**Background**

A plant that builds luxury cars in small numbers fits the engine, gearbox, exhausts, subframe and front brakes as one module. It needs a driverless tugger and a lift trolley that bring this module along the line and raise it into the body. The trolley also stands alone at build stations. A small firm makes the equipment to order for single plants, about 40 sets a year. Its shop cuts, forms, machines, prints, welds and paints, and it has suppliers for castings, mouldings, springs, textiles, electronics, hydraulics and heat treatment.

**Goals**

- Carry and lift 800 kg, and hold 125% of that in a static test.
- Lift at least 500 mm within 20 s. At the lowest position the subframe's seat is no higher than 1,050 mm.
- Let the module shift 25 mm and turn 2.5 degrees each way under the body, with no more than 250 N by hand. Hold it centred for travel.
- Travel at 0.5 m/s or more when laden.
- Cover 2 km and 20 lifts in an eight-hour shift on one charge.
- Allow a dead tugger to be freed and pushed away.

**Constraints**

- Coupled, without the module: at most 1,900 mm long, 1,500 mm wide and 700 kg.
- Level, dry hall floor with 50 mm magnetic guide tape in bends of 4 m radius. 24 V charging.
- Subframe: four 18.2 mm datum holes, 395 mm apart along the car and 430 mm across. It bears about four fifths of the weight.
- The lower suspension arms rest 80 mm below the subframe's face. The exhausts are 76 mm pipes, 470 mm apart, and bear the rest of the weight.
- Car body: two 20 mm locating holes, 1,200 mm apart and 1,150 mm behind the front datum holes.
- ISO 3691-4 for the vehicle and EN 1570-1 for the lift.

The designer's answer:

**What has to be pulled and lifted**

With the fixture, the platform and a share of the lift's own frames, the 800 kg module puts about 10.5 kN on the lift. The laden train weighs about 1,411 kg. Starting at 0.2 m/s² takes 1,411 × 0.2 = 282 N. Rolling drag of 3% on the 12.3 kN that the castors carry adds 369 N, so the tyres must pass about 650 N.

**A tugger under the trolley**

A tractor in front is simple, but 978 mm of tugger ahead of 1,482 mm of trolley makes 2,460 mm, and the limit is 1,900. Drives built into every trolley would stand idle at the build stations. The tugger therefore runs under the trolley and couples there. Its body is 480 mm wide and its lid lies 262 mm above the floor, 18 mm below the coupling funnel. Only its nose stands out, and the pair is 1,651 mm long.

**Grip borrowed from the load**

The tugger weighs about 155 kg. Even with all of that on its tyres, a friction of 0.4 passes only 155 × 9.81 × 0.4 = 608 N. The tow pin therefore also presses up against a cap of wear plate in the trolley. Its spring gives 910 N, which loads the tugger downward. The same force from ballast would weigh 93 kg and bring the set, now about 611 kg, past its 700.

Both drives sit on one sprung cradle. Two 445 N springs act at 315 mm from its pivot and the axle lies at 220 mm, which gives 890 × 315 / 220 = 1,274 N. The cradle's own weight brings the tyres to about 1,550 N. The pivot stands 62 mm above the floor, so pull adds load: at a friction of 0.4 the tyres pass 1,550 × 0.4 / (1 − 0.4 × 62/220) = 700 N.

Each wheel has a 350 W, 3,000 rpm motor and a 50:1 worm gearbox. At 61% efficiency the wheel gets 1.11 × 50 × 0.61 = 34 N m. Over a 90 mm radius the two give 756 N. At 60 rpm the 180 mm wheels run at 0.57 m/s.

**Finding and holding the socket**

The tugger creeps in with its pin half raised, and a funnel with a 150 mm mouth leads the pin under a 32 mm socket. The hardened 30 mm pin slides in two bronze bushes. A Tr12 x 3 screw raises it and locks itself. With 2 kN sideways, 47 mm above the upper bush, the pin sees 94 N m and about 35 MPa.

On a 4 m bend the hitch turns asin(1,230/3,990) − atan(105/3,988), or about 16.5 degrees. Rubber buffers stop it at 21, and a magnetic sensor lets the controller stop the wheels one degree earlier.

**One scissor stage**

An upright cylinder needs a closed length above its stroke of at least 500 mm. Between the tray and the lowered deck there are only 370 mm. One scissor stage fits. Its arms measure 1,100 mm between pins and swing from 15 to 54 degrees, which lifts 600 mm.

Two inclined 50/30 cylinders push between the frames. At the bottom the platform rises 4.42 mm for each millimetre of cylinder, so each cylinder gives 10.5 × 4.42 / 2 = 23.2 kN at 118 bar. At the top 74 bar are enough. Friction may raise the peak to about 129 bar, an estimate to be tested. The power pack gives 160 bar and the cylinders are rated for 180.

The arms are 80 x 40 x 5 tube with turned bosses and composite bushes. Shim packs fill the 2.5 mm gaps left at the pivots, because welded frames vary in width. The lowered platform rests on four posts, which unloads the oil. A pleated fabric bellows closes off the shear points.

**Letting the module drift**

Sliding plates with a friction of 0.1 would need (800 + 130) × 9.81 × 0.1 = 912 N. Six ball transfer units on hardened pads need about 180 N at a coefficient of 0.02. A cast iron cross slide and an acetal block give 30 mm each way, and a second stud in an oblong ring limits the turn to 5.5 degrees from the centred place. At the end of their way the rear balls stand 72 mm to the side, so the pads are 150 mm wide. Two drop pins lock the fixture for travel.

The subframe stands on one round pin, one blade pin and two plain rests, so its hole pitch may vary without jamming. Two sprung, conical locators find the body's holes and sink up to 100 mm as the lift rises. The posts, on shims, and the locators are set to a gauge, then dowelled.

**What forty a year allows**

At this volume no mould, die or pattern pays. Frames are sawn steel tube and laser-cut plate, welded. The tugger's covers are laser-cut 2 mm sheet, folded only at the nose. Pins, bosses and nests are turned. The cross slide is milled from cast bar. Pivot lugs are bored loose and welded on a split jig. Each arm has both its seats reamed after welding, in one clamping. Castors, gearboxes, hydraulics, batteries, bearings and controls are bought, apart from two small circuit boards.

**Wires, hoses and stopping**

The tugger has two 12 V, 55 Ah batteries and the trolley two of 26 Ah. Each vehicle has its own main switch and fuses, and a safety radio links them. When coupled, the wheels run only with the pin pressed home, both lock pins in and the lift at travelling height or below, and the lift runs only with the wheels braked.

A scanner and a soft edge guard the nose. From full speed a 0.4 m/s² stop takes 0.57² / (2 × 0.4) = 0.41 m. That leaves 0.29 m of a 0.7 m field for response time and scanner tolerance, which have to be worked out. Two hoses arch from the power pack to burst valves on the cylinders. The platform's cable follows the scissor arms. The pendant's cord hangs outside, and a reel draws in its slack.

**Building and servicing it**

1. Weld and paint the frames, then fit castors, coupling, batteries and power pack to the base.
2. Assemble the scissor with its cylinders and lower it into the base. Fit shims, pins and keeper strips.
3. Join fixture and platform through the cross slide and pin them to the scissor. Run cables and hoses, test the lift, and close the bellows.
4. Lower the cradle into the tugger and fit its wheels and the front sensors. Lower in the pin unit, then add controls, batteries, skins and lid.

For service the bellows unzips at the top and sinks onto the base, and two props hold the platform up. On a dead tugger, 17 turns of a ratchet draw the pin and two screws lift the drive wheels.

**Check against the brief**

- 800 kg: 118 to 129 bar is within the pack's 160. The castors, rated at 500 kg, carry (1,411 − 155) / 4 = 314 kg on average, but the module sits forward, so the front pair's share must be calculated. The structure is to be tested.
- 125% static load: to be tested. 12.5 kN needs 141 bar, within the cylinders' 180.
- Lift: met, 600 mm in about 15 s (189 mm of cylinder at 13 mm/s). Lowest seat: met, 920 mm.
- Float: met at nominal sizes only, 25 mm in any one direction together with 2.5 degrees. To the side the two add up to 25 + 487 × sin 2.5° = 46.2 mm at the second stud, where the ring gives 47; a round ring with 30 mm would leave only 0.6 degrees. The front peg needs 25 + 427 × sin 2.5° = 43.6 mm and has 44. Welding tolerance can use up both margins, so the two oblong holes must be lengthened and the pads' width checked again. Hand force: to be tested, about 180 N expected. Centred for travel: met, by 19.7 mm pins in 20 mm sockets.
- Speed: met, 0.57 m/s.
- One charge: to be tested. Driving takes about 450 Wh and controls 240, of 1,320 Wh. Twenty lifts take about 100 of 624 Wh, and the trolley's controls, at their full 2 A, 2 × 24 × 8 = 384.
- Dead tugger: provided for, to be tested.
- Size: met, 1,651 x 1,340 mm. Mass: met at about 611 kg, though that is over my own budget of 540 kg.
- Tape bends: met, 16.5 of 21 degrees; about 3.3 m is the limit. Reading the tape: to be tested. 24 V charging: met, by a 25 A socket on the tugger and an 8 A plug on the trolley.
- Module and body interfaces: met in position (395 x 430, 80, 470, 1,200 and 1,150 mm); each set is proved on its gauge.
- ISO 3691-4 and EN 1570-1: not shown yet. Risk assessment, safety functions and stability come first, then the tests.

Grip is the weak spot. A 1% slope adds 138 N, and at a friction of 0.4 there is no room for it. Even on the level, starting with 650 N needs a friction of 0.375. Grip must be measured on the hall's floor before release; if it is lower, the controller must start more gently. Braking unloads the tyres to about 555 N of grip, where a stop at 0.5 m/s² would need 1,411 × 0.5 = 705 N less the castors' drag: about 520 N if that is 1.5%. That is too close where people may be ahead, so the motor driver is set to brake at 0.4 m/s²: 1,411 × 0.4 − 185 = 379 N, and 0.41 m. Laden stops must still prove the 0.7 m field. Sixteen kilograms of steel keep the tail down. Running light, the nose stands about 9 mm higher. The scanner looks only ahead, so driverless travel is forward. The trolley's two rear castors have foot brakes, as it would otherwise have to be chocked when it stands alone. Someone has to release them before towing. The lock pins catch from 19 mm off centre, so a fixture at the end of its float must first be pushed back by hand.

design.py (build123d, millimetres) builds the pieces and their assembly, and ends with product, the parts list, where each made piece names the folder of its shop programs. Its other words: bodies: what moves as one, the first standing still; joins: how the copies of a body hold; joints: a tree, each at 0 in the pose drawn; stops: copies that meet at the end of a range; loops: pins that close a linkage; couples: gears, screws, belts and cables; followers: pushed along until they touch; rolls: how it runs on the floor; springs: their two ends; cables: drawn only; order: each copy with the way it comes from, and how far; show: about six seconds of the product at work; along: threaded on before the wire is fixed; slings: cloth or cord fast to two bodies; carries: the load of its use; yearly: how many are made in a year; spec: the ratings, loads, sizes and flows of such a product; drives: what moves each axis; tools: tool points with their payload. Part 1 of 8:

FILE: design.py
"""Underride tugger with a scissor-lift marriage trolley. It travels toward -x; its left side is -y."""

import math

from build123d import *


# ------------------------------------------------------------------ sizes: base frame
LENGTH, WIDTH = 1350, 900
HALF_X, HALF_Y = LENGTH / 2, WIDTH / 2
BASE_BOTTOM, BASE_TOP = 280, 400
LEG, LEG_WALL = 90, 5
LEG_X, LEG_Y = HALF_X - LEG / 2, HALF_Y - LEG / 2
LEG_FACE_X, LEG_FACE_Y = HALF_X - LEG, HALF_Y - LEG
FOOT_T, CAP_T = 10, 4
RAIL_W, RAIL_H, RAIL_WALL = 50, 100, 4
RAIL_Y, RAIL_Z, RAIL_IN = HALF_Y - RAIL_W / 2, BASE_BOTTOM + RAIL_H / 2, HALF_Y - RAIL_W
RAIL_HOLES_X, RAIL_HOLES_Z, RAIL_HOLE = (-568, -372, -148), 324, 22
RIM = 30  # the rims of base and platform that the bellows' collars lie against
END_H, END_WALL = 40, 3
LEDGE_H, LEDGE_L = 20, 984
COVER_W, COVER_H, COVER_T, COVER_SCREW_Z = 92, 56, 6, 362
COVER_X = LEG_FACE_X - COVER_W / 2
CLEAT_X, CLEAT_Z, CLEAT_L, CLEAT_H, CLEAT_T = 355, 324, 300, 36, 6
CLEAT_SCREWS, CLEAT_SPAN, CLEAT_STAND, CLEAT_STUD = 132, 276, 22, 18
HORN_L, HORN_H, HORN_W, HORN_T = 84, 100, 24, 12
NAME_W, NAME_H, NAME_T, NAME_Z, NAME_SCREWS, NAME_DROP = 84, 42, 1, 346, 60, 8
CHARGE_X, CHARGE_OUT_X = -562, -455  # where the charging lead passes the underside of the left rail
GLAND_D, GLAND_H, GLAND_THREAD, CORD_D = 16, 22, 8, 9  # an M16 x 1.5 gland holds it there
LOOM_X, GROMMET_HOLE = -130, 20  # where it leaves the rail inside
ISOLATOR_X, ISOLATOR_SIZE, ISOLATOR_SCREWS, ISOLATOR_LEADS, KNOB_X = -40, (110, 70, 55), 124, 40, -125  # on the right rail
BUFFER_D, BUFFER_H, BUFFER_STUD, BUFFER_Z, BUFFER_POST = 40, 20, 23, 215, 65  # on posts inside the front legs
CORD_CLAMP_X, REEL_D, REEL_W = 210, 56, 22  # where the pendant's cord is held under the left track, and its take-up reel
TRAY_X0, TRAY_X1, TRAY_Z, TRAY_T, TRAY_R, TRAY_LIP = -500, 15, 290, 6, 8, 32
TRAY_TOP = TRAY_Z + TRAY_T
TRAY_WINDOWS_X, TRAY_WINDOW_Y = ((-460, -260), (-220, -25)), (280, 380)
TONGUE_X, TONGUE_W, TONGUE_RIB_Y, TONGUE_RIB_L = RIM - HALF_X, 300, 100, 90  # the tray runs forward to the tow socket
RADIOS_AT, RADIO_D, RADIO_H = {"tugger": (-10, 0), "trolley": (-92, 165)}, 50, 10
FUNNEL_L, FUNNEL_W, FUNNEL_MOUTH, FUNNEL_T, FUNNEL_NOSE = 215, 190, 150, 10, 40
SOCKET_D, SOCKET_T, SOCKET_L, SOCKET_W, SOCKET_CAP_T = 32, 10, 80, 160, 5
SOCKET_SCREWS = [(x, y) for x in (-22, 22) for y in (-56, 56)]

# castors: plate 135 x 110 with four M10 on 105 x 80
CASTOR = dict(wheel=125, tread=50, height=170, plate=(135, 110, 6), holes=(105, 80, 11), trail=45, sheet=5, race=88, axle=12)
# the tugger's castors: plate 100 x 85 with four M8 on 80 x 60
STEADY = dict(wheel=80, tread=28, height=108, plate=(85, 100, 3), holes=(60, 80, 9), trail=36, sheet=3, race=62, axle=8)
GUARD_L, GUARD_Z0, GUARD_Z1, GUARD_T = 146, 18, 48, 3
FOOT_TOP = CASTOR["height"] + FOOT_T

# ------------------------------------------------------------------ sizes: scissor, all
ARM_L, ARM_W, ARM_H, ARM_WALL, ARM_END = 1100, 40, 80, 5, 36  # ARM_L from pin to pin
PIVOT_X, PIVOT_LOW, PIVOT_HIGH = -570, 325, 711
LIFT_DOWN, LIFT_UP = -100, 500
INNER_Y, OUTER_Y = 265, 319.5
BOSS_D, BOSS_L, PLUG_T = 50, 48, 3
END_PIN, END_PIN_L, END_SEAT, END_BUSH_L, END_FLANGE = 30, 94, 34, 16, 42
CENTRE_PIN, CENTRE_SEAT, CENTRE_BUSH_L, CENTRE_FLANGE = 35, 39, 16, 47
BUSH_FLANGE, PIN_PLAY, LUG_PLAY = 2, 0.05, 0.2  # the lugs are bored loose and welded on a split jig, which holds them in line within LUG_PLAY
SIDE_PLAY, SHIM_T = 2.5, 2.2  # room for what welding leaves of a frame's width, and the pack of shim rings that takes it up
LUG_T, LUG_RIB = 12, 30  # the platform's lugs run on as ribs, over the inner frame's tie
LUG_OFF = BOSS_L / 2 + BUSH_FLANGE + SIDE_PLAY + LUG_T / 2
KEEPER_T, KEEPER_W, KEEPER_L, KEEPER_EDGE, KEEPER_SCREWS, KEEPER_TAIL = 6, 28, 62, 10, (25, 40), 6
BEAM_U, BEAM_V, BEAM_WALL = 70, 70, 6  # along and across the arm
TIE_AT, BEAM_AT = -470, -62
FOOT_EYE, HEAD_EYE, EYE_R, FOOT_TAIL = (-510, 76), (-145, 45), 28, 15  # the cylinders' pins on the outer and the inner frame
RAM_Y, RAM_PIN, RAM_EYE_W, RAM_CLOSED = 185, 25, 30, 405  # hydraulic cylinder 50/30 x 200
RAM_BORE, RAM_ROD, RAM_TUBE, RAM_NECK, RAM_PORT, RAM_PORTS_X, VALVE_L = 50, 30, 60, 29, 16.7, (55, 291), 44  # ports G 3/8
RAM_PLAY, RAM_SEAT, RAM_BUSH_L, RAM_HEAD, RAM_KEEPER = 0.5, 28, 25, 50, 19.5  # a screw at RAM_KEEPER from its axis keeps each pin from turning in its lugs
RAM_LUG_OFF = RAM_EYE_W / 2 + RAM_PLAY + LUG_T / 2
AXLE_HALF, AXLE_WALL, STUB_IN, STUB_COLLAR, STUB_D, STUB_L = 346, 5, 30, 15, 25, 37
ROLLER_D, ROLLER_W, ROLLER_SEAT, ROLLER_FLANGE = 60, 30, 28, 1.5
ROLLER_Y = AXLE_HALF + STUB_COLLAR + ROLLER_FLANGE + 0.1
TRACK_W, TRACK_T, TRACK_GAP, STOP_L, STOP_GAP, HOLD_T = 40, 15, 61, 30, 3, 8
LANDING_X, LANDING_Y, LANDING_L, LANDING_W = 620, 380, 15, 30
PROP_X, PROP_Z, PROP_L, PROP_W, PROP_T, PROP_TIP, PROP_TAPER, PROP_FOOT = -568.5, 358, 570, 30, 15, 14, 40, 90
PROP_SHAFT, PROP_SLEEVE, PROP_COLLAR, PROP_SQUARE, PROP_RECESS, PROP_FLAT, PROP_PLAY = 16, 28, 22, 10, 18, 6.5, 0.5
PROP_SQUARE_L, PROP_FLAT_L, PROP_SOCKET, PROP_SOCKET_WALL, PROP_SOCKET_L = 13, 8, 40, 3, 25
DETENT_R, DETENT_HOLE, PLUNGER_D, PLUNGER_L, PLUNGER_BALL, PLUNGER_STROKE = 50, 6.5, 12, 22, 8, 2.5
LIFT_CELL, LIFT_CELL_X, LIFT_CELL_Y = (175, 166, 125), -268, 158  # 12 V 26 Ah blocks
STRAP_W, STRAP_T, STRAP_R, STRAP_FOOT = 30, 2, 2, 20
CUSHION_L, CUSHION_T, CUSHION_GAP = 120, 10, 7  # foam between a strap and its battery, and what it is squeezed to
CELL_PLAY = 5  # the blocks are sold within 2 mm of their sizes
FENCE_L, FENCE_T, FENCE_H = 120, 6, 12
PACK_X, PACK_SCREWS, BOX_AT, BOX_SIZE, BOX_SCREWS = -195, 70, (-80, -170), (130, 120, 90), 90
GAUGE_PORT, GAUGE_L, MANIFOLD_H = 13.2, 52, 118  # port G 1/4
WIRE_AT, WIRE_SCREWS, WIRE_END_L = (-410, 112), 30, 16


def arm_angle(lift):
    return math.degrees(math.asin((PIVOT_HIGH - PIVOT_LOW + lift) / ARM_L))


def roller_x(lift):
    return PIVOT_X + ARM_L * math.cos(math.radians(arm_angle(lift)))


def frames(lift):
    """The outer and the inner scissor frame: origin at the centre pins, x toward the rollers."""
    centre = Pos((PIVOT_X + roller_x(lift)) / 2, 0, (PIVOT_LOW + PIVOT_HIGH + lift) / 2)
    return centre * Rot(0, -arm_angle(lift), 0), centre * Rot(0, arm_angle(lift), 0)


def ram_line(lift):
    """From a cylinder's foot pin to its rod pin."""
    outer, inner = frames(lift)
    return (inner * Pos(HEAD_EYE[0], 0, HEAD_EYE[1])).position - (outer * Pos(FOOT_EYE[0], 0, FOOT_EYE[1])).position


OUTER, INNER = frames(0)
TRACK_X0, TRACK_X1 = roller_x(LIFT_UP) - ROLLER_D / 2 - STOP_L, roller_x(LIFT_DOWN) + ROLLER_D / 2 + STOP_GAP + STOP_L
TRACK_X, TRACK_Y = (TRACK_X0 + TRACK_X1) / 2, RAIL_IN - TRACK_W / 2
STOPS_X = (TRACK_X0 + STOP_L / 2, TRACK_X1 - STOP_L / 2)
LEG_EDGE = (LEG_FACE_X + PROP_X, BASE_TOP - CAP_T - PROP_Z)  # from a prop's shaft to the edge that it leans on
PROP_SWING = round(90 + math.degrees(math.atan2(*LEG_EDGE) - math.asin(PROP_W / 2 / math.hypot(*LEG_EDGE))), 2)

# ------------------------------------------------------------------ sizes: bellows and platform
CLOTH_T, PLEAT_R, PLEAT_LEG, CREST_Y = 0.8, 2, 40, 452
CRESTS_Z, PLEAT_TOP = (412, 422, 432, 443, 455, 469, 486, 510, 548, 622), 676
HEM_Y, HEM_TOP, SEAM = HALF_Y - RIM + CLOTH_T / 2, 684, 6
ZIP_GAP, ZIP_CHAIN, ZIP_T = 12, 6, 2.5  # the width of a zip between its seams, and its chain
STRIP_W, STRIP_T, STRIP_LOW_Z, STRIP_HIGH_Z = 18, 5, 390, 718
HIGH_SCREWS, LOW_SCREWS, END_SCREWS, STRIP_END = (-550, 0, 550), (-450, 0, 450), (-200, 200), 15
SKIRT_H, SKIRT_WALL, DECK_T, DECK_TOP, DECK_IN = 70, 3, 3, 769, 5
DECK_Z = DECK_TOP - DECK_T
SKIRT_Z = DECK_Z - SKIRT_H / 2
STRINGER_T, JOIST, JOIST_WALL, JOIST_SPAN = 25, 40, 3, 220
HOLSTER_X, HOLSTER_Z, HOLSTER_W, HOLSTER_L, HOLSTER_D, HOLSTER_T, HOLSTER_LEAN = 368, 700, 96, 162, 68, 4, 15
HOLSTER_SCREWS, HOLSTER_SCREW_Z, HOLSTER_TAB, CHEEK_H, HOLSTER_SLOT = (350, 458), 724, 38, 108, 18
PENDANT_W, PENDANT_D, PENDANT_L, PENDANT_OFF = 60, 44, 218, 18
CLAMP_X, CLAMP_Z, CLAMP_L, CLAMP_H, CLAMP_T, CLAMP_GAP, CLAMP_SCREWS = -75, 724, 28, 50, 12, 8.4, 30
STATION_Y, STATION_Z, STATION_SCREWS, STATION_LEAD_Z, STATION_LEAD = 345, 732, 76, 748, 10
STOP_STATION_X, STOP_LEAD_Z, DECK_HUB_AT = 368, 734, (590, -200)
TAB_L, TAB_W, TAB_T, TAB_HOLE_X, TAB_LOW_Z, GUIDE_TAB_Z, GUIDE_TAB_T = 66, 60, 10, 37, 748, 795, 15
LOCK_D, LOCK_L, LOCK_HEAD_D, LOCK_HEAD_H, LOCK_DRAW, LOCK_TIP, LOCK_CONE = 20, 106, 25, 40, 66, 6, 25
LOCK_BOSS_D, LOCK_BOSS_L = 35, 25
CATCH_D, CATCH_MOUTH, CATCH_SPIGOT, CATCH_UP, CATCH_DOWN, CATCH_THROAT = 48, 44, 40, 8, 14, 6
LOCK_SWITCH_D, LOCK_SWITCH_Z, LOCK_SWITCH_GAP = 12, 736, 2
DRAG_D, DRAG_L, LOCK_SLOT, LOCK_FLOOR = 5, 16, 5.3, 7
LOCK_SLOT_Z, LOCK_SLOT_L = -(GUIDE_TAB_T + LOCK_DRAW) / 2, LOCK_DRAW + DRAG_D

# ------------------------------------------------------------------ sizes: float, all
FLOAT, KING_X, LIMIT_X = 30, -177, 310
STUD_SWAY, PEG_SWAY = 17, 14  # what the holes of the rear stud and the peg give beyond FLOAT to each side, where 25 mm and 2.5 degrees add up
PEG_X, PEG_D, PEG_Z = -604, 20, 762
BALLS_X, BALL_D, BALL_CUP, BALL_OUT, BALL_SCREWS = (-540, KING_X - JOIST_SPAN / 2, 540), 30, 45, 14.4, 60
PAD_L, PAD_W, PAD_T, PAD_SHIM, PAD_SCREWS = 146, 150, 5.6, 1, [(-63, -36), (63, -36)]
GUIDE_T, GUIDE_W, SLIDE_L, SLIDE_W, SLIDE_LAP, SLIDE_TOP, SLIDE_PLAY = 10, 220, 90, 120, 15, 10.5, 0.3
SLIDE_SCREWS, SLIDE_KEEP_T = (68, 90), 4
BLOCK, BLOCK_LAP, BLOCK_TOP, BLOCK_H, BLOCK_R = 40, 8, 5, 20, 7
STUD_D, STUD_COLLAR, STUD_COLLAR_H, STUD_L, DISC_D, DISC_T, RING_D = 20, 35, 7, 40, 100, 5, 160

# ------------------------------------------------------------------ sizes: fixture
FIX_Z0, FIX, FIX_WALL, FIX_HALF_Y = 790, 90, 3, 420
FIX_Z, FIX_TOP, FIX_RAIL_Y = FIX_Z0 + FIX / 2, FIX_Z0 + FIX, FIX_HALF_Y - FIX / 2
CHEEK_END = -300
BUMPER_X, BUMPER_L, BUMPER_W, BUMPER_H = -210, 134, 60, 40
EAR_L, EAR_Y, EAR_WEB_Y, EAR_T = 204, 670, 552, 8
SHELF_X, SHELF_Z, SHELF_L, SHELF_W, SHELF_RIB = -452, 850, 164, 90, 54
SUPPORT_Y, SUPPORT_D, SUPPORT_DOWN, SUPPORT_UP, SUPPORT_FLANGE, SUPPORT_SCREWS = 560, 28, 152, 82, 65, 48
SEAT_L, SEAT_W, SEAT_T = 204, 270, 10
SEAT_TOP = FIX_TOP + SEAT_T
POSTS_X, POST_Y, POST_D, POST_H, POST_FLANGE, POST_FLANGE_T, POST_PCD = (-572, KING_X), 215, 50, 70, 95, 8, 72
NEST_D, NEST_H, NEST_TIP_D, NEST_TIP_H, NEST_SPIGOT = 38, 60, 18, 22, 16
BLADE_T, REST_TIP_D = 7, 14
SET_HOLE, SET_SHIM, SET_WASHER, DOWEL_D, DOWEL_L = 10, 2, 1.6, 6, 20  # posts and locators are set to a gauge on their M8 screws, and then dowelled
STAND_X, STAND_Y, STAND_L, STAND_W, STAND_T, STAND_SCREWS = 304, 235, 170, 134, 8, (140, 104)
UPRIGHT_SPAN, UPRIGHT_FOOT, UPRIGHT_HEAD, UPRIGHT_H, UPRIGHT_OFF, GUSSET_FOOT = 74, 62, 42, 118, 28, 80
SADDLE_L, SADDLE_W, PIPE_D, HOOP_ID, HOOP_X = 122, 80, 76, 52, 48
SADDLE_TOP = SEAT_TOP + 2 * STAND_T + UPRIGHT_H
LOCATOR_X, LOCATOR_Y, LOCATOR_TIP, LOCATOR_TRAVEL = 578, 600, 1185, 100
SLEEVE_D, SLEEVE_WALL, SLEEVE_Z0, SLEEVE_Z1, SLEEVE_SEAT, SLEEVE_BUSH_L = 45, 8, 630, 992, 32, 25
SLOT_W, SLOT_TOP, FLANGE_D, FLANGE_T, FLANGE_PCD = 9, 835, 104, 12, 80
ROD_D, ROD_CONE, ROD_POINT, ROD_SPIGOT, PISTON_D, PISTON_H = 25, 50, 8, 16, 28.6, 30
CUP_D, CUP_H, CUP_FLOOR, CUP_SCREW_Z, CUP_VENT = 55, 46, 14, 18, 12
BIN_X, BIN_SIZE, BIN_Z, BIN_SCREWS, BIN_SCREW_Z = 372, (175, 105, 85), 850, 110, 864

# ------------------------------------------------------------------ sizes: tugger
TUG_X0, TUG_X1, TUG_HALF, TUG_Z0, TUG_Z1 = -760, 50, 240, 25, 260
SKIN_T, WALL_T, FOLD_R = 2, 5, 2
TUG_IN, FLOOR_TOP = TUG_HALF - SKIN_T - WALL_T, TUG_Z0 + WALL_T
AXLE_X, WHEEL_D, WHEEL_W, WHEEL_Y = -495, 180, 45, 189
AXLE_Z = WHEEL_D / 2
ARCH_R, ARCH_Z = 97, 100
SKIN_SCREWS = [(-680, 45), (-735, 246), (-290, 246), (30, 246), (30, 160)]
LID_X, LID_TAB, LID_TAB_T = (-700, -330, -10), 25, 6
LID_RIBS_X, LID_RIB, LINER_W, LINER_T, VENT_Y = (-205, -95), (25, 10), 280, 2, 180
SIDE_WINDOW = (-350, -10, 60, 215)  # behind the skins: the fuses are reached through it while the tugger is coupled
BALLAST_X, BALLAST_Y, BALLAST_SIZE, BALLAST_SCREWS = -45, 124, (160, 80, 80), 100
FLOOR_RIB_H, PIVOT_WAY = 30, 24
BROW_PLAN, BROW_Z0, BROW_Z1 = [(-812, 240), (-880, 172)], 185, 228
CHIN_PLAN, CHIN_Z0, CHIN_Z1, CHIN_LEAN = [(-825, 240), (-880, 185)], 45, 140, 12
NOSE_SCREWS = {"brow": [(-772, 204), (-794, 204)], "chin": [(-785, 115), (-785, 70)]}
BUTTON_X, BUTTON_HOLE, KEY_NOTCH = -848, 22.3, (12.95, 3.2)  # 22 mm panel hole, and its notch against turning
BUTTONS_AT = {"Stop button": (BUTTON_X, -150), "Start button": (BUTTON_X, -90), "Horn": (BUTTON_X, 90), "Signal lamp": (BUTTON_X, 150), "Key switch": (-810, 195)}
SCREEN_X, SCREEN_CUT, SCREEN_SCREWS = -832, (64, 84), 96
SCANNER_SIZE, SCANNER_Z, SCANNER_SCREWS, SCANNER_SCREW_Z, SCANNER_PLUG_Z, SCANNER_PLUG_L = (95, 102, 65), 85, 76, 140, 135, 56
EDGE_DEEP, EDGE_H, EDGE_Z, EDGE_SCREWS, EDGE_LEAD_Y = 30, 40, 206, 240, -60  # the soft edge that forms the front of the brow
INLET_Y, INLET_Z, INLET_SCREWS = 170, 88, 56
WALL_GROMMETS, WALL_GROMMET = [(-66, 206), (0, 206), (66, 206), (-70, 100), (70, 100)], 25
STEADY_X, STEADY_SHELF, STEADY_WELL = (-670, -40), (130, 100, 10), 162

# drive cradle, all
CRADLE_X, CRADLE_Z, CRADLE_Y, CRADLE_T, CRADLE_R = -715, 62, 162, 10, 55
CRADLE_PIN, CRADLE_SEAT, CRADLE_LUG_T, CRADLE_SHOULDER = 12, 14, 15, 16
JACK_X, JACK_W, JACK_Z, JACK_D, JACK_FREE = -747, 24, 244, 6, 5  # the horns that lift the drive wheels, and the free run of their screws
SPRING_X, SPRING_Y, BAR_W, BAR_T, BAR_Z, ARM_DROP = -400, 115, 50, 10, 40, 2
CRADLE_SPRING, SPRING_FITTED = dict(outer=40, wire=5, free=107, coils=9), 80  # 445 N each, which puts 1550 N on the tyres
POST_STEM, POST_GUIDE, POST_HEAD, POST_HEAD_T = 14, 25, 45, 6
GEAR_W, GEAR_CENTRES, GEAR_PILOT, GEAR_PCD, GEAR_RATIO = 87, 50, 70, 85, 50  # worm gearbox size 50
GEAR_Y = CRADLE_Y - GEAR_W / 2
MOTOR_D, MOTOR_FROM, MOTOR_L, BRAKE_L, ENCODER_L = 86, 80, 120, 32, 18
SHAFT_D, SHAFT_Y0, SHAFT_Y1, SHAFT_COLLAR, KEY_W, KEY_H, KEY_SUNK = 25, 74, 230, 31, 8, 7, 4  # keys to DIN 6885
KEYWAY_TOP = SHAFT_D / 2 + KEY_H - KEY_SUNK + 0.3
KEYS = {"Gearbox key": (GEAR_Y, 50), "Wheel key": (218, 20)}  # middle, length
BEARING_OD, BEARING_W, BEARINGS_Y, SEAT_GRIP = 47, 12, (168, 192), 0.02  # 6005; the outer rings sit in N7 bores
HOUSING_FLANGE, HOUSING_FLANGE_T, HOUSING_D, HOUSING_PILOT_L = 104, 8, 60, 5
RIM_D, BAND_T, BAND_GRIP, DISH_D, HUB_Y0, HUB_Y1, HUB_CAP_D, HUB_CAP_T = 150, 4, 0.2, 130, 206, 231, 48, 8

# tow pin, all
TOW_X, TOW_D, TOW_STROKE = -600, 30, 50  # nearly abreast of the swivel castors, so that the tugger's flanks stay outside their sweep
TOW_TOP = TRAY_TOP + SOCKET_T
PIN_PRESS, PIN_GIVE = 6, 5  # the end of the stroke that squeezes the pin's spring, and what the spring can give beyond
STEER = 21
BUFFER_X = round(TOW_X + BUFFER_D / 2 - ((LEG_FACE_Y - BUFFER_POST - BUFFER_H) * math.cos(math.radians(STEER)) - TUG_HALF) / math.sin(math.radians(STEER)), 1)  # where the tugger's flank meets it
BRIDGE_Z, BRIDGE_W, BRIDGE_T, BRIDGE_SCREWS = 230, 104, 15, 60
TOW_GUIDE_Z, TOW_GUIDE_TOP, TOW_GUIDE_D, TOW_SEAT, TOW_BUSH_L, WIPER_H = 170, 259, 60, 38, 30, 5
TOW_FLANGE, TOW_FLANGE_T, TOW_FLANGE_PCD, TOW_FOOT_PCD = 90, 8, 76, 49
LEAD_OFF, LEAD_D, LEAD_PITCH, LEAD_COLLAR, LEAD_COLLAR_L = 56, 12, 3, 16, 4  # Tr12 x 3
JOURNAL_D, JOURNAL_OD, JOURNAL_W, JOURNAL_GRIP = 8, 22, 7, 0.01  # two 708 A
BELT_CENTRES, BELT_PITCH, BELT_W, PULLEY_TEETH, PULLEY_HUB_L, PULLEY_L = 60, 5, 15, 16, 8, 28  # HTD 5M
LEAD_X = TOW_X + LEAD_OFF
WINDER_X, WINDER_D, WINDER_L, WINDER_PILOT, WINDER_PCD, WINDER_SUNK = LEAD_X + BELT_CENTRES, 42, 112, 25, 35, 10
DRIVE_T, DRIVE_HALF, DRIVE_END = 16, 34, 28
WINDER_Z = TOW_GUIDE_Z - DRIVE_T + WINDER_SUNK
CARRIER_Z, CARRIER_T, CARRIER_W, CARRIER_POCKET, CARRIER_ROOF, CARRIER_WAY = 127, 20, 64, 40, 5, 12
TOW_L = TOW_TOP - CARRIER_Z - CARRIER_T
YOKE_L, YOKE_T, YOKE_BOLTS, YOKE_BOLT_D, YOKE_BOLT_L, YOKE_BOLT_THREAD = 44, 8, 52, 6, 40, 9.5
YOKE_Z = CARRIER_Z - YOKE_BOLT_L + PIN_PRESS
NUT_D, NUT_FLANGE_T, NUT_SCREWS = 22, 6, 31
NUT_L = CARRIER_Z + CARRIER_T - CARRIER_ROOF - PIN_GIVE - YOKE_Z
TOW_SPRING, TOW_FITTED = dict(outer=36, wire=5, free=58, coils=4), NUT_L + PIN_GIVE - YOKE_T  # 910 N of the trolley's weight
FEELER_X, FEELER_SCREWS_X, FEELER_T, FEELER_GAP = TOW_X + 10, (TOW_X + 32, TOW_X + 56), 4, 1.5
RETAINER_PCD = 30
HAND_FLATS, HAND_L, HAND_SEAT, HAND_WAY, HAND_HOLE = 16, 60, 14, 24, 30
HITCH_Y, HITCH_SIZE, HITCH_SCREWS, MAGNET_D, MAGNET_H = 120, (120, 24, 17), 80, 25, 8
LOCATOR_SPRING = dict(outer=26, wire=2, free=280, coils=28)

# the tugger's electrics, all
CELL, CELL_X, CELL_GAP = (229, 138, 205), -248, 0.4  # 12 V 55 Ah blocks
TERMINAL, TERMINAL_H, TERMINAL_IN, BOOT_T = 16, 11, 25, 3
PANEL_X, PANEL_L, PANEL_W, PANEL_T, PILLAR_H, PILLARS = -42, 164, 410, 8, 100, (130, 380)
PANEL_TOP = FLOOR_TOP + PILLAR_H + PANEL_T
DRIVER_AT, DRIVER_SIZE, DRIVER_SCREWS = (-36, -128), (96, 110, 40), 108
DIN_AT, DIN_L, DIN_SCREWS, DIN_H = (-30, 118), 165, 120, 7.5  # top-hat rail 35 x 7.5
PLC_Y, PLC_SIZE, SAFETY_Y, SAFETY_SIZE = 95, (90, 110, 72), 175, (90, 45, 96)
IO_AT, IO_SIZE, IO_SCREWS, IO_STAND, BOARD_T = (-35, -17), (120, 90), (110, 80), 10, 1.6
IO_PLUGS = {"supply": (-50, -24), "pin motor": (-50, -8), "left brake": (-50, 8), "right brake": (-50, 24), "PLC": (50, 12), "release": (50, -16)}
FUSE_AT, FUSE_SCREWS, CONTACTORS_AT, CONTACTOR_SCREWS = (-318, 195), 76, [(-318, -197), (-205, -197)], 74
MAIN_AT, MAIN_SIZE, MAIN_SCREWS, MAIN_KNOB, MAIN_KNOB_Z = (-200, 197), (70, 60, 120), 84, 56, 115
HUB_SIZE, HUB_X, HUB_SCREWS = (96, 60, 32), -662, 60
SENSOR_Z, SENSOR_X, SENSOR_BRACKET, SENSOR_T, SENSOR_R, SENSOR_SCREWS, SENSOR_SCREW_Z = 50, -802, (70, 390, 32), 3, 3, 220, 72
CASE_SIZE, CASE_POCKET, CASE_FLOOR, CASE_SCREWS, CASE_BOSS_H = (50, 206, 18), (40, 180), 2, 193, 5
GUIDE_SIZE, GUIDE_SCREWS, GUIDE_PLUG_Y, READER_Y, READER_SCREWS = (170, 36), 160, 68, 160, 28
SENSOR_LEAD, SENSOR_LEADS = 10, [(0, GUIDE_PLUG_Y), (0, -READER_Y), (0, READER_Y)]

# ------------------------------------------------------------------ places and features that many pieces share
UP, DOWN, LEFT, RIGHT, FORE, AFT = (0, 0, 1), (0, 0, -1), (0, -1, 0), (0, 1, 0), (-1, 0, 0), (1, 0, 0)
SIDES = (-1, 1)  # left or front first
CORNERS = [(e, s) for e in SIDES for s in SIDES]
CUT, FROM_FOOT = Mode.SUBTRACT, (Align.CENTER, Align.CENTER, Align.MIN)
PITCH = {3: 0.5, 4: 0.7, 5: 0.8, 6: 1, 8: 1.25, 10: 1.5, 12: 1.75}
PIPE_PITCH = 1.337  # G 1/4 and G 3/8
CLEAR = {3: 3.4, 4: 4.5, 5: 5.5, 6: 6.6, 8: 9, 10: 11}
SUNK = 2.24  # an ISO 10642 head, in diameters
RIVET_NUTS = {5: (7, 10, 1, 15.5, 5.5), 6: (9, 13, 1.5, 18, 6.5), 8: (11, 16, 1.5, 20.5, 8)}  # hole, head, its thickness, length, thread
NUT_HOLE, NUT_HEAD = [{d: sizes[k] for d, sizes in RIVET_NUTS.items()} for k in (0, 2)]
CIRCLIPS = {25: (23.9, 1.2, 1.3), 35: (33, 1.5, 1.6)}  # DIN 471: groove, thickness, groove width
AT = {}  # piece: the places of its copies
SCREWS = {}  # piece: standard, thread, length


def at(x=0, y=0, z=0, way=UP, across=None):
    """A place whose z axis points that way."""
    return Location(Plane((x, y, z), across or (RIGHT if way[0] else AFT), way))


def outward(x, y, z, side):
    """A place at y on that side, pointing away from the middle."""
    return at(x, side * y, z, (0, side, 0))


def upright(x, y, z, thick):
    """For a plate that stands along the product with its middle at y."""
    return at(x, y + thick / 2, z, LEFT)


def turned(x, y, z, side):
    """For a piece drawn for the right side or the rear; half a turn takes it to the other."""
    return Pos(x, y, z) * Rot(0, 0, 90 - 90 * side)


def crosswise(x, z):
    return Pos(x, 0, z) * Rot(0, 0, 90)


def grid(dx, dy):
    return [(e * dx / 2, s * dy / 2) for e, s in CORNERS]


def circle_of(pcd):
    """Four holes on a pitch circle, off the axes."""
    return grid(pcd / math.sqrt(2), pcd / math.sqrt(2))


def pair_x(span):
    return [(e * span / 2, 0) for e in SIDES]


def pair_y(span):
    return [(0, s * span / 2) for s in SIDES]


def screws(name, standard, d, length, places):
    SCREWS[name], AT[name] = (standard, d, length), places


def on(places, points, z=0, way=UP):
    """Places at points of a face of each copy."""
    return [place * at(x, y, z, way) for place in places for x, y in points]


def block(x0, x1, y0, y1, z0, z1, r=0, mode=Mode.ADD):
    with Locations((x0, y0, z0)):
        box = Box(x1 - x0, y1 - y0, z1 - z0, align=Align.MIN, mode=Mode.PRIVATE)
    add(box.fillet(r, box.edges().filter_by(Axis.Z)) if r else box, mode=mode)


def slab(dx, dy, z0, z1, r=0, mode=Mode.ADD):
    block(-dx / 2, dx / 2, -dy / 2, dy / 2, z0, z1, r, mode)


def barrel(d, z0, z1, mode=Mode.ADD, place=Location()):
    with Locations(place * Pos(0, 0, z0)):
        Cylinder(d / 2, z1 - z0, align=FROM_FOOT, mode=mode)


def cone(d0, d1, z0, z1, mode=Mode.ADD, place=Location()):
    with Locations(place * Pos(0, 0, z0)):
        Cone(d0 / 2, d1 / 2, z1 - z0, align=FROM_FOOT, mode=mode)


def holes(d, points):
    """Through holes along z."""
    with Locations(*points):
        Hole(d / 2)


def bores(d, points, way, depth):
    """Holes that start at points and run that way."""
    with Locations(*[at(*p, way) for p in points]):
        Cylinder(d / 2, depth, align=FROM_FOOT, mode=CUT)


def countersinks(d, points, way, depth):
    bores(CLEAR[d], points, way, depth)
    for p in points:
        cone(SUNK * d, d, 0, (SUNK - 1) * d / 2, CUT, at(*p, way))


def lead_in(part, size, *rims):
    """Chamfers the round edges given as (diameter, z)."""
    rounds = [e for e in part.edges().filter_by(GeomType.CIRCLE) if math.hypot(e.arc_center.X, e.arc_center.Y) < 0.01]
    chamfer([e for e in rounds for d, z in rims if abs(2 * e.radius - d) + abs(e.arc_center.Z - z) < 0.005], size)


def circlip_groove(d, z):
    floor, _, wide = CIRCLIPS[d]
    barrel(d + 1, z, z + wide, CUT)
    barrel(floor, z, z + wide)


def taps(d, points, way, depth):
    """Tapped holes of a bought unit."""
    return [{"male": False, "d": d, "pitch": PITCH[d], "from": list(p), "to": list(Vector(p) + Vector(way) * depth)} for p in points]


def stud(d, pitch, z0, z1, male=True):
    return [{"male": male, "d": d, "pitch": pitch, "from": [0, 0, z0], "to": [0, 0, z1]}]


def cut_taps(threads):
    for t in threads:
        run = Vector(t["to"]) - Vector(t["from"])
        bores(t["d"], [t["from"]], tuple(run.normalized()), run.length)


def box_tube(w, h, wall, length, mitres=(0, 0)):
    """Hollow section along x, w across y. A mitre of 45 degrees leaves the full length at +y."""
    with BuildPart() as tube:
        with BuildSketch(Plane.YZ):
            RectangleRounded(w, h, 2 * wall)
            RectangleRounded(w - 2 * wall, h - 2 * wall, wall, mode=CUT)
        extrude(amount=length / 2, both=True)
        for end, mitre in zip(SIDES, mitres):
            if mitre:
                split(bisect_by=Plane((end * length / 2, w / 2, 0), z_dir=(-end, 1, 0)))
    return tube.part


def plate(outline, thick, r=2):
    """A flat blank with rounded corners."""
    with BuildPart() as blank:
        with BuildSketch() as flat:
            Polygon(*outline, align=None)
            if r:
                fillet(flat.vertices(), r)
        extrude(amount=thick, dir=UP)
    return blank.part


def fold(a, b, angle, thick, r, sheet=Plane.XY):
    """Adds a bend at the edge a to b of a sheet, which lies to the right of it. Gives the plane of the leg: x along the edge, y outward."""
    a, b, up = sheet.from_local_coords(a), sheet.from_local_coords(b), sheet.z_dir
    along = (b - a).normalized()
    centre, spin = (a + up * (thick + r), along) if angle > 0 else (a - up * r, -along)
    add(Solid.revolve(Face(Wire.make_polygon([a, b, b + up * thick, a + up * thick])), abs(angle), Axis(centre, spin)))
    swing = Axis((0, 0, 0), spin)
    return Plane(centre + (a - centre).rotate(swing, abs(angle)), along, up.rotate(swing, abs(angle)))


def flange(leg, outline, thick):
    """Adds the flat leg that follows a bend."""
    extrude(Face(Wire.make_polygon([leg.from_local_coords(p) for p in outline])), amount=thick, dir=leg.z_dir)


def oblong(x0, x1, y0, y1):
    return [(x0, y0), (x1, y0), (x1, y1), (x0, y1)]


def ring(outer, inner, z0, z1):
    with BuildPart() as part:
        barrel(outer, z0, z1)
        barrel(inner, z0, z1, CUT)
    return part.part


# ------------------------------------------------------------------ standard parts
def make_screw(standard, d, length):
    key = {3: 2.5, 4: 3, 5: 4, 6: 5, 8: 6, 10: 8}[d]
    with BuildPart() as screw:
        barrel(d, -length, 0)
        lead_in(screw, 0.1 * d, (d, -length))
        if standard == "ISO4762":
            head, top = {3: 5.5, 4: 7, 5: 8.5, 6: 10, 8: 13, 10: 16}[d], d
            barrel(head, 0, top)
            lead_in(screw, 0.08 * d, (head, top))
        elif standard == "ISO7380":
            head, top, key = {3: 5.7, 4: 7.6, 5: 9.5, 6: 10.5, 8: 14}[d], 0.55 * d, 0.6 * d
            with BuildSketch(Plane.XZ):
                with BuildLine():
                    Polyline((0.4 * d, top), (0, top), (0, 0), (head / 2, 0), (head / 2, 0.15 * top))
                    RadiusArc((0.4 * d, top), (head / 2, 0.15 * top), 0.6 * head)
                make_face()
            revolve(axis=Axis.Z)
        elif standard == "ISO10642":
            top, key = 0, 0.6 * d
            cone(d, SUNK * d, (1 - SUNK) * d / 2, 0)
        else:
            with BuildSketch():
                RegularPolygon({8: 13, 10: 16}[d] / 2, 6, major_radius=False, rotation=30)
            extrude(amount={8: 5.3, 10: 6.4}[d])
            return screw.part
        with BuildSketch(Plane.XY.offset(top)):
            RegularPolygon(key / 2, 6, major_radius=False)
        extrude(amount=-0.45 * d, mode=CUT)
    return screw.part


def set_screw(d, length):
    with BuildPart() as screw:
        barrel(d, -length, 0)
        with BuildSketch():
            RegularPolygon(d / 4, 6, major_radius=False)
        extrude(amount=-d / 2, mode=CUT)
    return screw.part


def shoulder_screw(d, length, thread, thread_l, head, head_h):
    """To ISO 7379; its shoulder seats on z = 0."""
    with BuildPart() as screw:
        barrel(thread, -thread_l, 0)
        barrel(d - 0.04, 0, length)
        barrel(head, length, length + head_h)
        with BuildSketch(Plane.XY.offset(length + head_h)):
            RegularPolygon(d / 4, 6, major_radius=False)
        extrude(amount=-0.6 * head_h, mode=CUT)
    return screw.part


def hexagon(flats, z0, z1):
    extrude(Face(Wire.make_polygon([Vector(0, flats / math.sqrt(3), z0).rotate(Axis.Z, 60 * k) for k in range(6)])), amount=z1 - z0, dir=UP)


def rivet_nut(d):
    """Its head seats on z = 0. Drawn without the fold that forms behind the wall."""
    hole, head, thick, length, thread = RIVET_NUTS[d]
    with BuildPart() as nut:
        barrel(head, 0, thick)
        barrel(hole, thick - length, 0)
        holes(d, [(0, 0)])
        barrel(1.15 * d, thick - length + thread, thick, CUT)
    return nut.part


def rivet_nut_thread(d):
    _, _, thick, length, thread = RIVET_NUTS[d]
    return stud(d, PITCH[d], thick - length + thread, thick - length, False)


def circlip(d):
    floor, thick, _ = CIRCLIPS[d]
    with BuildPart() as clip:
        with BuildSketch():
            with Locations((0, 0.02 * d)):
                Circle(floor / 2 + 0.11 * d)
            with Locations((0, -floor / 2)):
                Rectangle(0.5 * d, 0.16 * d, align=(Align.CENTER, Align.MAX))
            Circle(floor / 2, mode=CUT)
            Rectangle(0.16 * d, d, align=(Align.CENTER, Align.MAX), mode=CUT)
        extrude(amount=thick)
    return clip.part


def flanged_bush(bore, seat, length, flange_d, wall):
    """The flange's underside lies on z = 0."""
    with BuildPart() as bush:
        barrel(seat, wall - length, 0)
        barrel(flange_d, 0, wall)
        barrel(bore, -length, wall, CUT)
    return bush.part


def composite_bush(bore, seat, length, flange_d, wall):
    """To ISO 3547: its flange is bent out with a radius of one wall."""
    with BuildPart() as bush:
        add(flanged_bush(bore, seat, length, flange_d, wall))
        fillet([e for e in bush.edges().filter_by(GeomType.CIRCLE) if abs(2 * e.radius - seat) + abs(e.arc_center.Z) < 0.005], wall)
    return bush.part


def wrapped_bush(bore, seat, length, lead):
    """To ISO 3547; its joint lies toward -y."""
    with BuildPart() as bush:
        barrel(seat, 0, length)
        chamfer(bush.edges().filter_by(GeomType.CIRCLE), lead, lead * math.tan(math.radians(20)), reference=bush.faces().filter_by(GeomType.CYLINDER)[0])
        barrel(bore, 0, length, CUT)
        lead_in(bush, 0.1 * (seat - bore), (bore, 0), (bore, length))
        block(-0.05 - 0.004 * seat, 0.05 + 0.004 * seat, -seat, 0, 0, length, mode=CUT)
    return bush.part


def bearing_outer(outer, race, wide):
    """Outer ring, with its seals set back."""
    with BuildPart() as part:
        add(ring(outer, (outer + race) / 2 + 1, 0, wide))
        add(ring(outer - 1, race + 0.1, 0.3, wide - 0.3))
    return part.part


def grommet(hole, bore, panel):
    with BuildPart() as part:
        barrel(hole, -panel, 0)
        barrel(hole + 5, 0, 2)
        cone(hole - 1, hole + 2.4, -panel - 2, -panel)
        barrel(bore, -panel - 2, 2, CUT)
    return part.part


def proximity_switch(d, length):
    """The sensing face lies on z = 0."""
    with BuildPart() as switch:
        barrel(d, 0, length - 4)
        cone(d - 1, d / 2 + 1, length - 4, length)
    return switch.part


def battery(size):
    """Sealed lead block; both terminals stand along its +y edge."""
    dx, dy, high = size
    with BuildPart() as cell:
        slab(dx, dy, 0, high, 4)
        chamfer(cell.edges().group_by(Axis.Z)[-1], 1.5)
        for x, y in battery_posts(size):
            block(x - TERMINAL / 2, x + TERMINAL / 2, y - TERMINAL / 2, y + TERMINAL / 2, high, high + TERMINAL_H, 2)
    return cell.part


def battery_posts(size):
    return [(end * (size[0] / 2 - TERMINAL_IN), size[1] / 2 - TERMINAL_IN) for end in SIDES]


def battery_strap(span, high):
    """Hat strap; its top lies on z = 0, and its feet high below."""
    half, drop = (span + CELL_PLAY) / 2 - STRAP_R, high - 2 * STRAP_R - STRAP_T
    with BuildPart() as strap:
        slab(2 * half, STRAP_W, 0, STRAP_T)
        for e in SIDES:
            wall = fold((e * half, e * STRAP_W / 2), (e * half, -e * STRAP_W / 2), -90, STRAP_T, STRAP_R)
            flange(wall, oblong(0, STRAP_W, 0, drop), STRAP_T)
            foot = fold((0, drop), (STRAP_W, drop), 90, STRAP_T, STRAP_R, wall)
            flange(foot, oblong(0, STRAP_W, 0, STRAP_FOOT), STRAP_T)
        holes(CLEAR[5], strap_holes(span))
    return strap.part


def strap_holes(span):
    return pair_x(span + CELL_PLAY + 2 * (STRAP_T + STRAP_R) + STRAP_FOOT + 4)


def castor_plate(c):
    """The plate's top lies on z = 0; the wheel hangs below, trailing toward +x."""
    dx, dy, thick = c["plate"]
    with BuildPart() as top:
        slab(dx, dy, -thick, 0, 10)
        holes(c["holes"][2], grid(*c["holes"][:2]))
    return top.part


def castor_head(c):
    thick = c["plate"][2]
    with BuildPart() as head:
        add(castor_plate(c))
        cone(c["race"], 0.8 * c["race"], -thick - 8, -thick)  # upper ball race
        barrel(16, -thick - 22.1, -thick)  # king pin
        barrel(28, -thick - 25, -thick - 22.1)
    return head.part


def castor_legs(c, trail, top, wide):
    """Adds the two legs of a fork and its axle bolt."""
    hub, axle = c["tread"] / 2 + c["sheet"], c["wheel"] / 2 - c["height"]
    tip = 1.5 * c["axle"]
    outline = [(-wide / 2, top), (wide / 2, top), (trail + tip, axle), (trail + tip / 2, axle - tip), (trail - tip / 2, axle - tip), (trail - tip, axle - tip / 3)]
    for s in SIDES:
        add(upright(0, s * (hub + c["sheet"] / 2), 0, c["sheet"]) * plate(outline, c["sheet"], 0))
        barrel(1.6 * c["axle"], hub, hub + c["sheet"] + 0.6 * c["axle"], place=outward(trail, 0, axle, s))
    barrel(c["axle"], -hub, hub, place=at(trail, 0, axle, LEFT))


def castor_fork(c):
    top = -c["plate"][2] - 8.1
    with BuildPart() as fork:
        barrel(c["race"], top - 14, top)  # crown with the lower ball race
        castor_legs(c, c["trail"], top - 7, 0.86 * c["race"])
        barrel(16.1, top - 15, top, CUT)
    return fork.part


def castor_centre(c):
    """Wheel centre about z, with its ball bearings inside the hub."""
    rim, half = c["wheel"] - 20, c["tread"] / 2
    with BuildPart() as centre:
        add(ring(rim, rim - 10, -half, half))
        barrel(rim - 8, -3, 3)
        with PolarLocations(rim / 4, 5):
            Box(rim / 2 - 6, 5, 1.4 * half)
        barrel(3 * c["axle"], 0.2 - half - c["sheet"], half + c["sheet"] - 0.2)
        barrel(c["axle"] + 0.1, -2 * half, 2 * half, CUT)
    return centre.part


def tread(outer, inner, wide):
    with BuildPart() as tyre:
        barrel(outer, -wide / 2, wide / 2)
        fillet(tyre.edges().filter_by(GeomType.CIRCLE), 4)
        barrel(inner, -wide, wide, CUT)
    return tyre.part


# ------------------------------------------------------------------ base frame
def make_leg(name_plate=False, reel=False):
    high = BASE_TOP - CAP_T - FOOT_TOP
    with BuildPart() as leg:
        add(Pos(0, 0, high / 2) * Rot(0, 90, 0) * box_tube(LEG, LEG, LEG_WALL, high))
        if name_plate:
            bores(4, [(x, -LEG / 2, NAME_Z - NAME_DROP - FOOT_TOP) for x, _ in pair_x(NAME_SCREWS)], RIGHT, LEG_WALL)
        if reel:
            bores(8, [(0, LEG / 2, BUFFER_Z - FOOT_TOP)], LEFT, LEG_WALL)
    return leg.part


def make_front_left_leg():
    return make_leg(name_plate=True)


def make_tapped_leg():
    """The rear left leg, which carries the cord's reel."""
    return make_leg(reel=True)


def make_buffer_post():
    """Sets the buffer so far in that the tugger stops short of a castor's guard, wherever that points."""
    with BuildPart() as post:
        barrel(BUFFER_D, 0, BUFFER_POST)
        bores(8, [(0, 0, BUFFER_POST)], DOWN, BUFFER_STUD + 1)
    return post.part


def make_steering_buffer():
    with BuildPart() as buffer:
        barrel(BUFFER_D, 0, BUFFER_H)
        barrel(8, -BUFFER_STUD, 0)
    return buffer.part


def make_cord_reel():
    """Its wire draws the slack of the pendant's cord in under the rail."""
    with BuildPart() as reel:
        barrel(REEL_D, 0, REEL_W)
        fillet(reel.edges().sort_by(Axis.Z)[-1], 3)
        barrel(8, -10, 0)
    return reel.part


def make_foot_plate():
    with BuildPart() as foot:
        slab(*CASTOR["plate"][:2], 0, FOOT_T, 8)
        holes(10, grid(*CASTOR["holes"][:2]))
        holes(12, [(0, 0)])  # drain
    return foot.part


def side_rail(side):
    out, inside = side * RAIL_W / 2, (0, -side, 0)
    with BuildPart() as rail:
        add(box_tube(RAIL_W, RAIL_H, RAIL_WALL, 2 * LEG_FACE_X))
        bores(RAIL_HOLE, [(x, out, RAIL_HOLES_Z - RAIL_Z) for x in RAIL_HOLES_X], inside, RAIL_WALL)
        bores(NUT_HOLE[6], [(e * COVER_X, out, COVER_SCREW_Z - RAIL_Z) for e in SIDES], inside, RAIL_WALL)
        bores(PROP_SLEEVE, [(PROP_X, out, PROP_Z - RAIL_Z)], inside, RAIL_W)
        bores(PLUNGER_D, [(PROP_X + DETENT_R, -out, PROP_Z - RAIL_Z)], (0, side, 0), RAIL_WALL)
        bores(PLUNGER_D + 2, [(PROP_X + DETENT_R, out, PROP_Z - RAIL_Z)], inside, RAIL_WALL)  # the plunger is set from behind the cover
    return rail.part


def make_right_rail():
    high = PIVOT_LOW - RAIL_Z
    with BuildPart() as rail:
        add(side_rail(1))
        bores(GROMMET_HOLE, [(ISOLATOR_X + x, RAIL_W / 2, high) for x, _ in pair_x(ISOLATOR_LEADS)], LEFT, RAIL_W)
        bores(5, [(ISOLATOR_X + x, RAIL_W / 2, high) for x, _ in pair_x(ISOLATOR_SCREWS)], LEFT, RAIL_WALL)
        bores(GLAND_D, [(KNOB_X, RAIL_W / 2, high)], LEFT, RAIL_WALL)
        bores(GROMMET_HOLE, [(KNOB_X, -RAIL_W / 2, high)], RIGHT, RAIL_WALL)
    return rail.part


def make_left_rail():
    with BuildPart() as rail:
        add(side_rail(-1))
        bores(NUT_HOLE[8], [(CLEAT_X + x, -RAIL_W / 2, CLEAT_Z - RAIL_Z) for x, _ in pair_x(CLEAT_SCREWS)], RIGHT, RAIL_WALL)
        bores(GLAND_D, [(x, 0, -RAIL_H / 2) for x in (CHARGE_X, CHARGE_OUT_X)], UP, RAIL_WALL)
        bores(GROMMET_HOLE, [(LOOM_X, RAIL_W / 2, PIVOT_LOW - RAIL_Z)], LEFT, RAIL_WALL)
    return rail.part


def make_base_end():
    with BuildPart() as tube:
        add(box_tube(RIM, END_H, END_WALL, 2 * LEG_FACE_Y))
        bores(CLEAR[5], [(x, RIM / 2, STRIP_LOW_Z - BASE_TOP + END_H / 2) for x in END_SCREWS], LEFT, RIM)
    return tube.part


def make_ledge():
    with BuildPart() as ledge:
        add(box_tube(RIM, LEDGE_H, END_WALL, LEDGE_L))
        bores(5, [(x, -RIM / 2, 0) for x in LOW_SCREWS], RIGHT, END_WALL)
    return ledge.part


def make_rail_cover():
    with BuildPart() as cover:
        slab(COVER_W, COVER_H, 0, COVER_T, 3)
        holes(CLEAR[6], [(0, COVER_SCREW_Z - BASE_TOP + COVER_H / 2)])
    return cover.part


def make_cleat_strip():
    with BuildPart() as strip:
        slab(CLEAT_L, CLEAT_H, 0, CLEAT_T, 4)
        holes(CLEAR[8], pair_x(CLEAT_SCREWS))
    return strip.part


def make_cleat_stud():
    with BuildPart() as spacer:
        barrel(CLEAT_STUD, 0, CLEAT_STAND)
    return spacer.part

def make_cleat_horn():
    """A chevron about its stud; the cord is wound behind it."""
    knee, tip = -HORN_W * 0.7, HORN_L - HORN_W * 0.7
    half = [(knee, 8), (tip - 8, HORN_H / 2 + 3), (tip + 3, HORN_H / 2 - 16)]
    return plate([*half, (HORN_W, 0), *[(x, -y) for x, y in half[::-1]]], HORN_T, 4)


def make_name_plate():
    with BuildPart() as tag:
        slab(NAME_W, NAME_H, 0, NAME_T, 3)
        holes(CLEAR[4], [(x, -NAME_DROP) for x, _ in pair_x(NAME_SCREWS)])
    return tag.part


def lug_holes():
    holes(END_PIN + LUG_PLAY, [(0, 0)])
    holes(6, keeper_holes())


def keeper_holes():
    return [(-KEEPER_SCREWS[0], y) for _, y in pair_y(KEEPER_SCREWS[1])]


def make_base_lug():
    wall, top = RIM - HALF_X - PIVOT_X, BASE_TOP - PIVOT_LOW - 4
    with BuildPart() as lug:
        add(plate([(wall, top), (wall, 10), (-45, -40), (18, -40), (38, -18), (38, 18), (-20, top)], LUG_T, 3))
        lug_holes()
    return lug.part
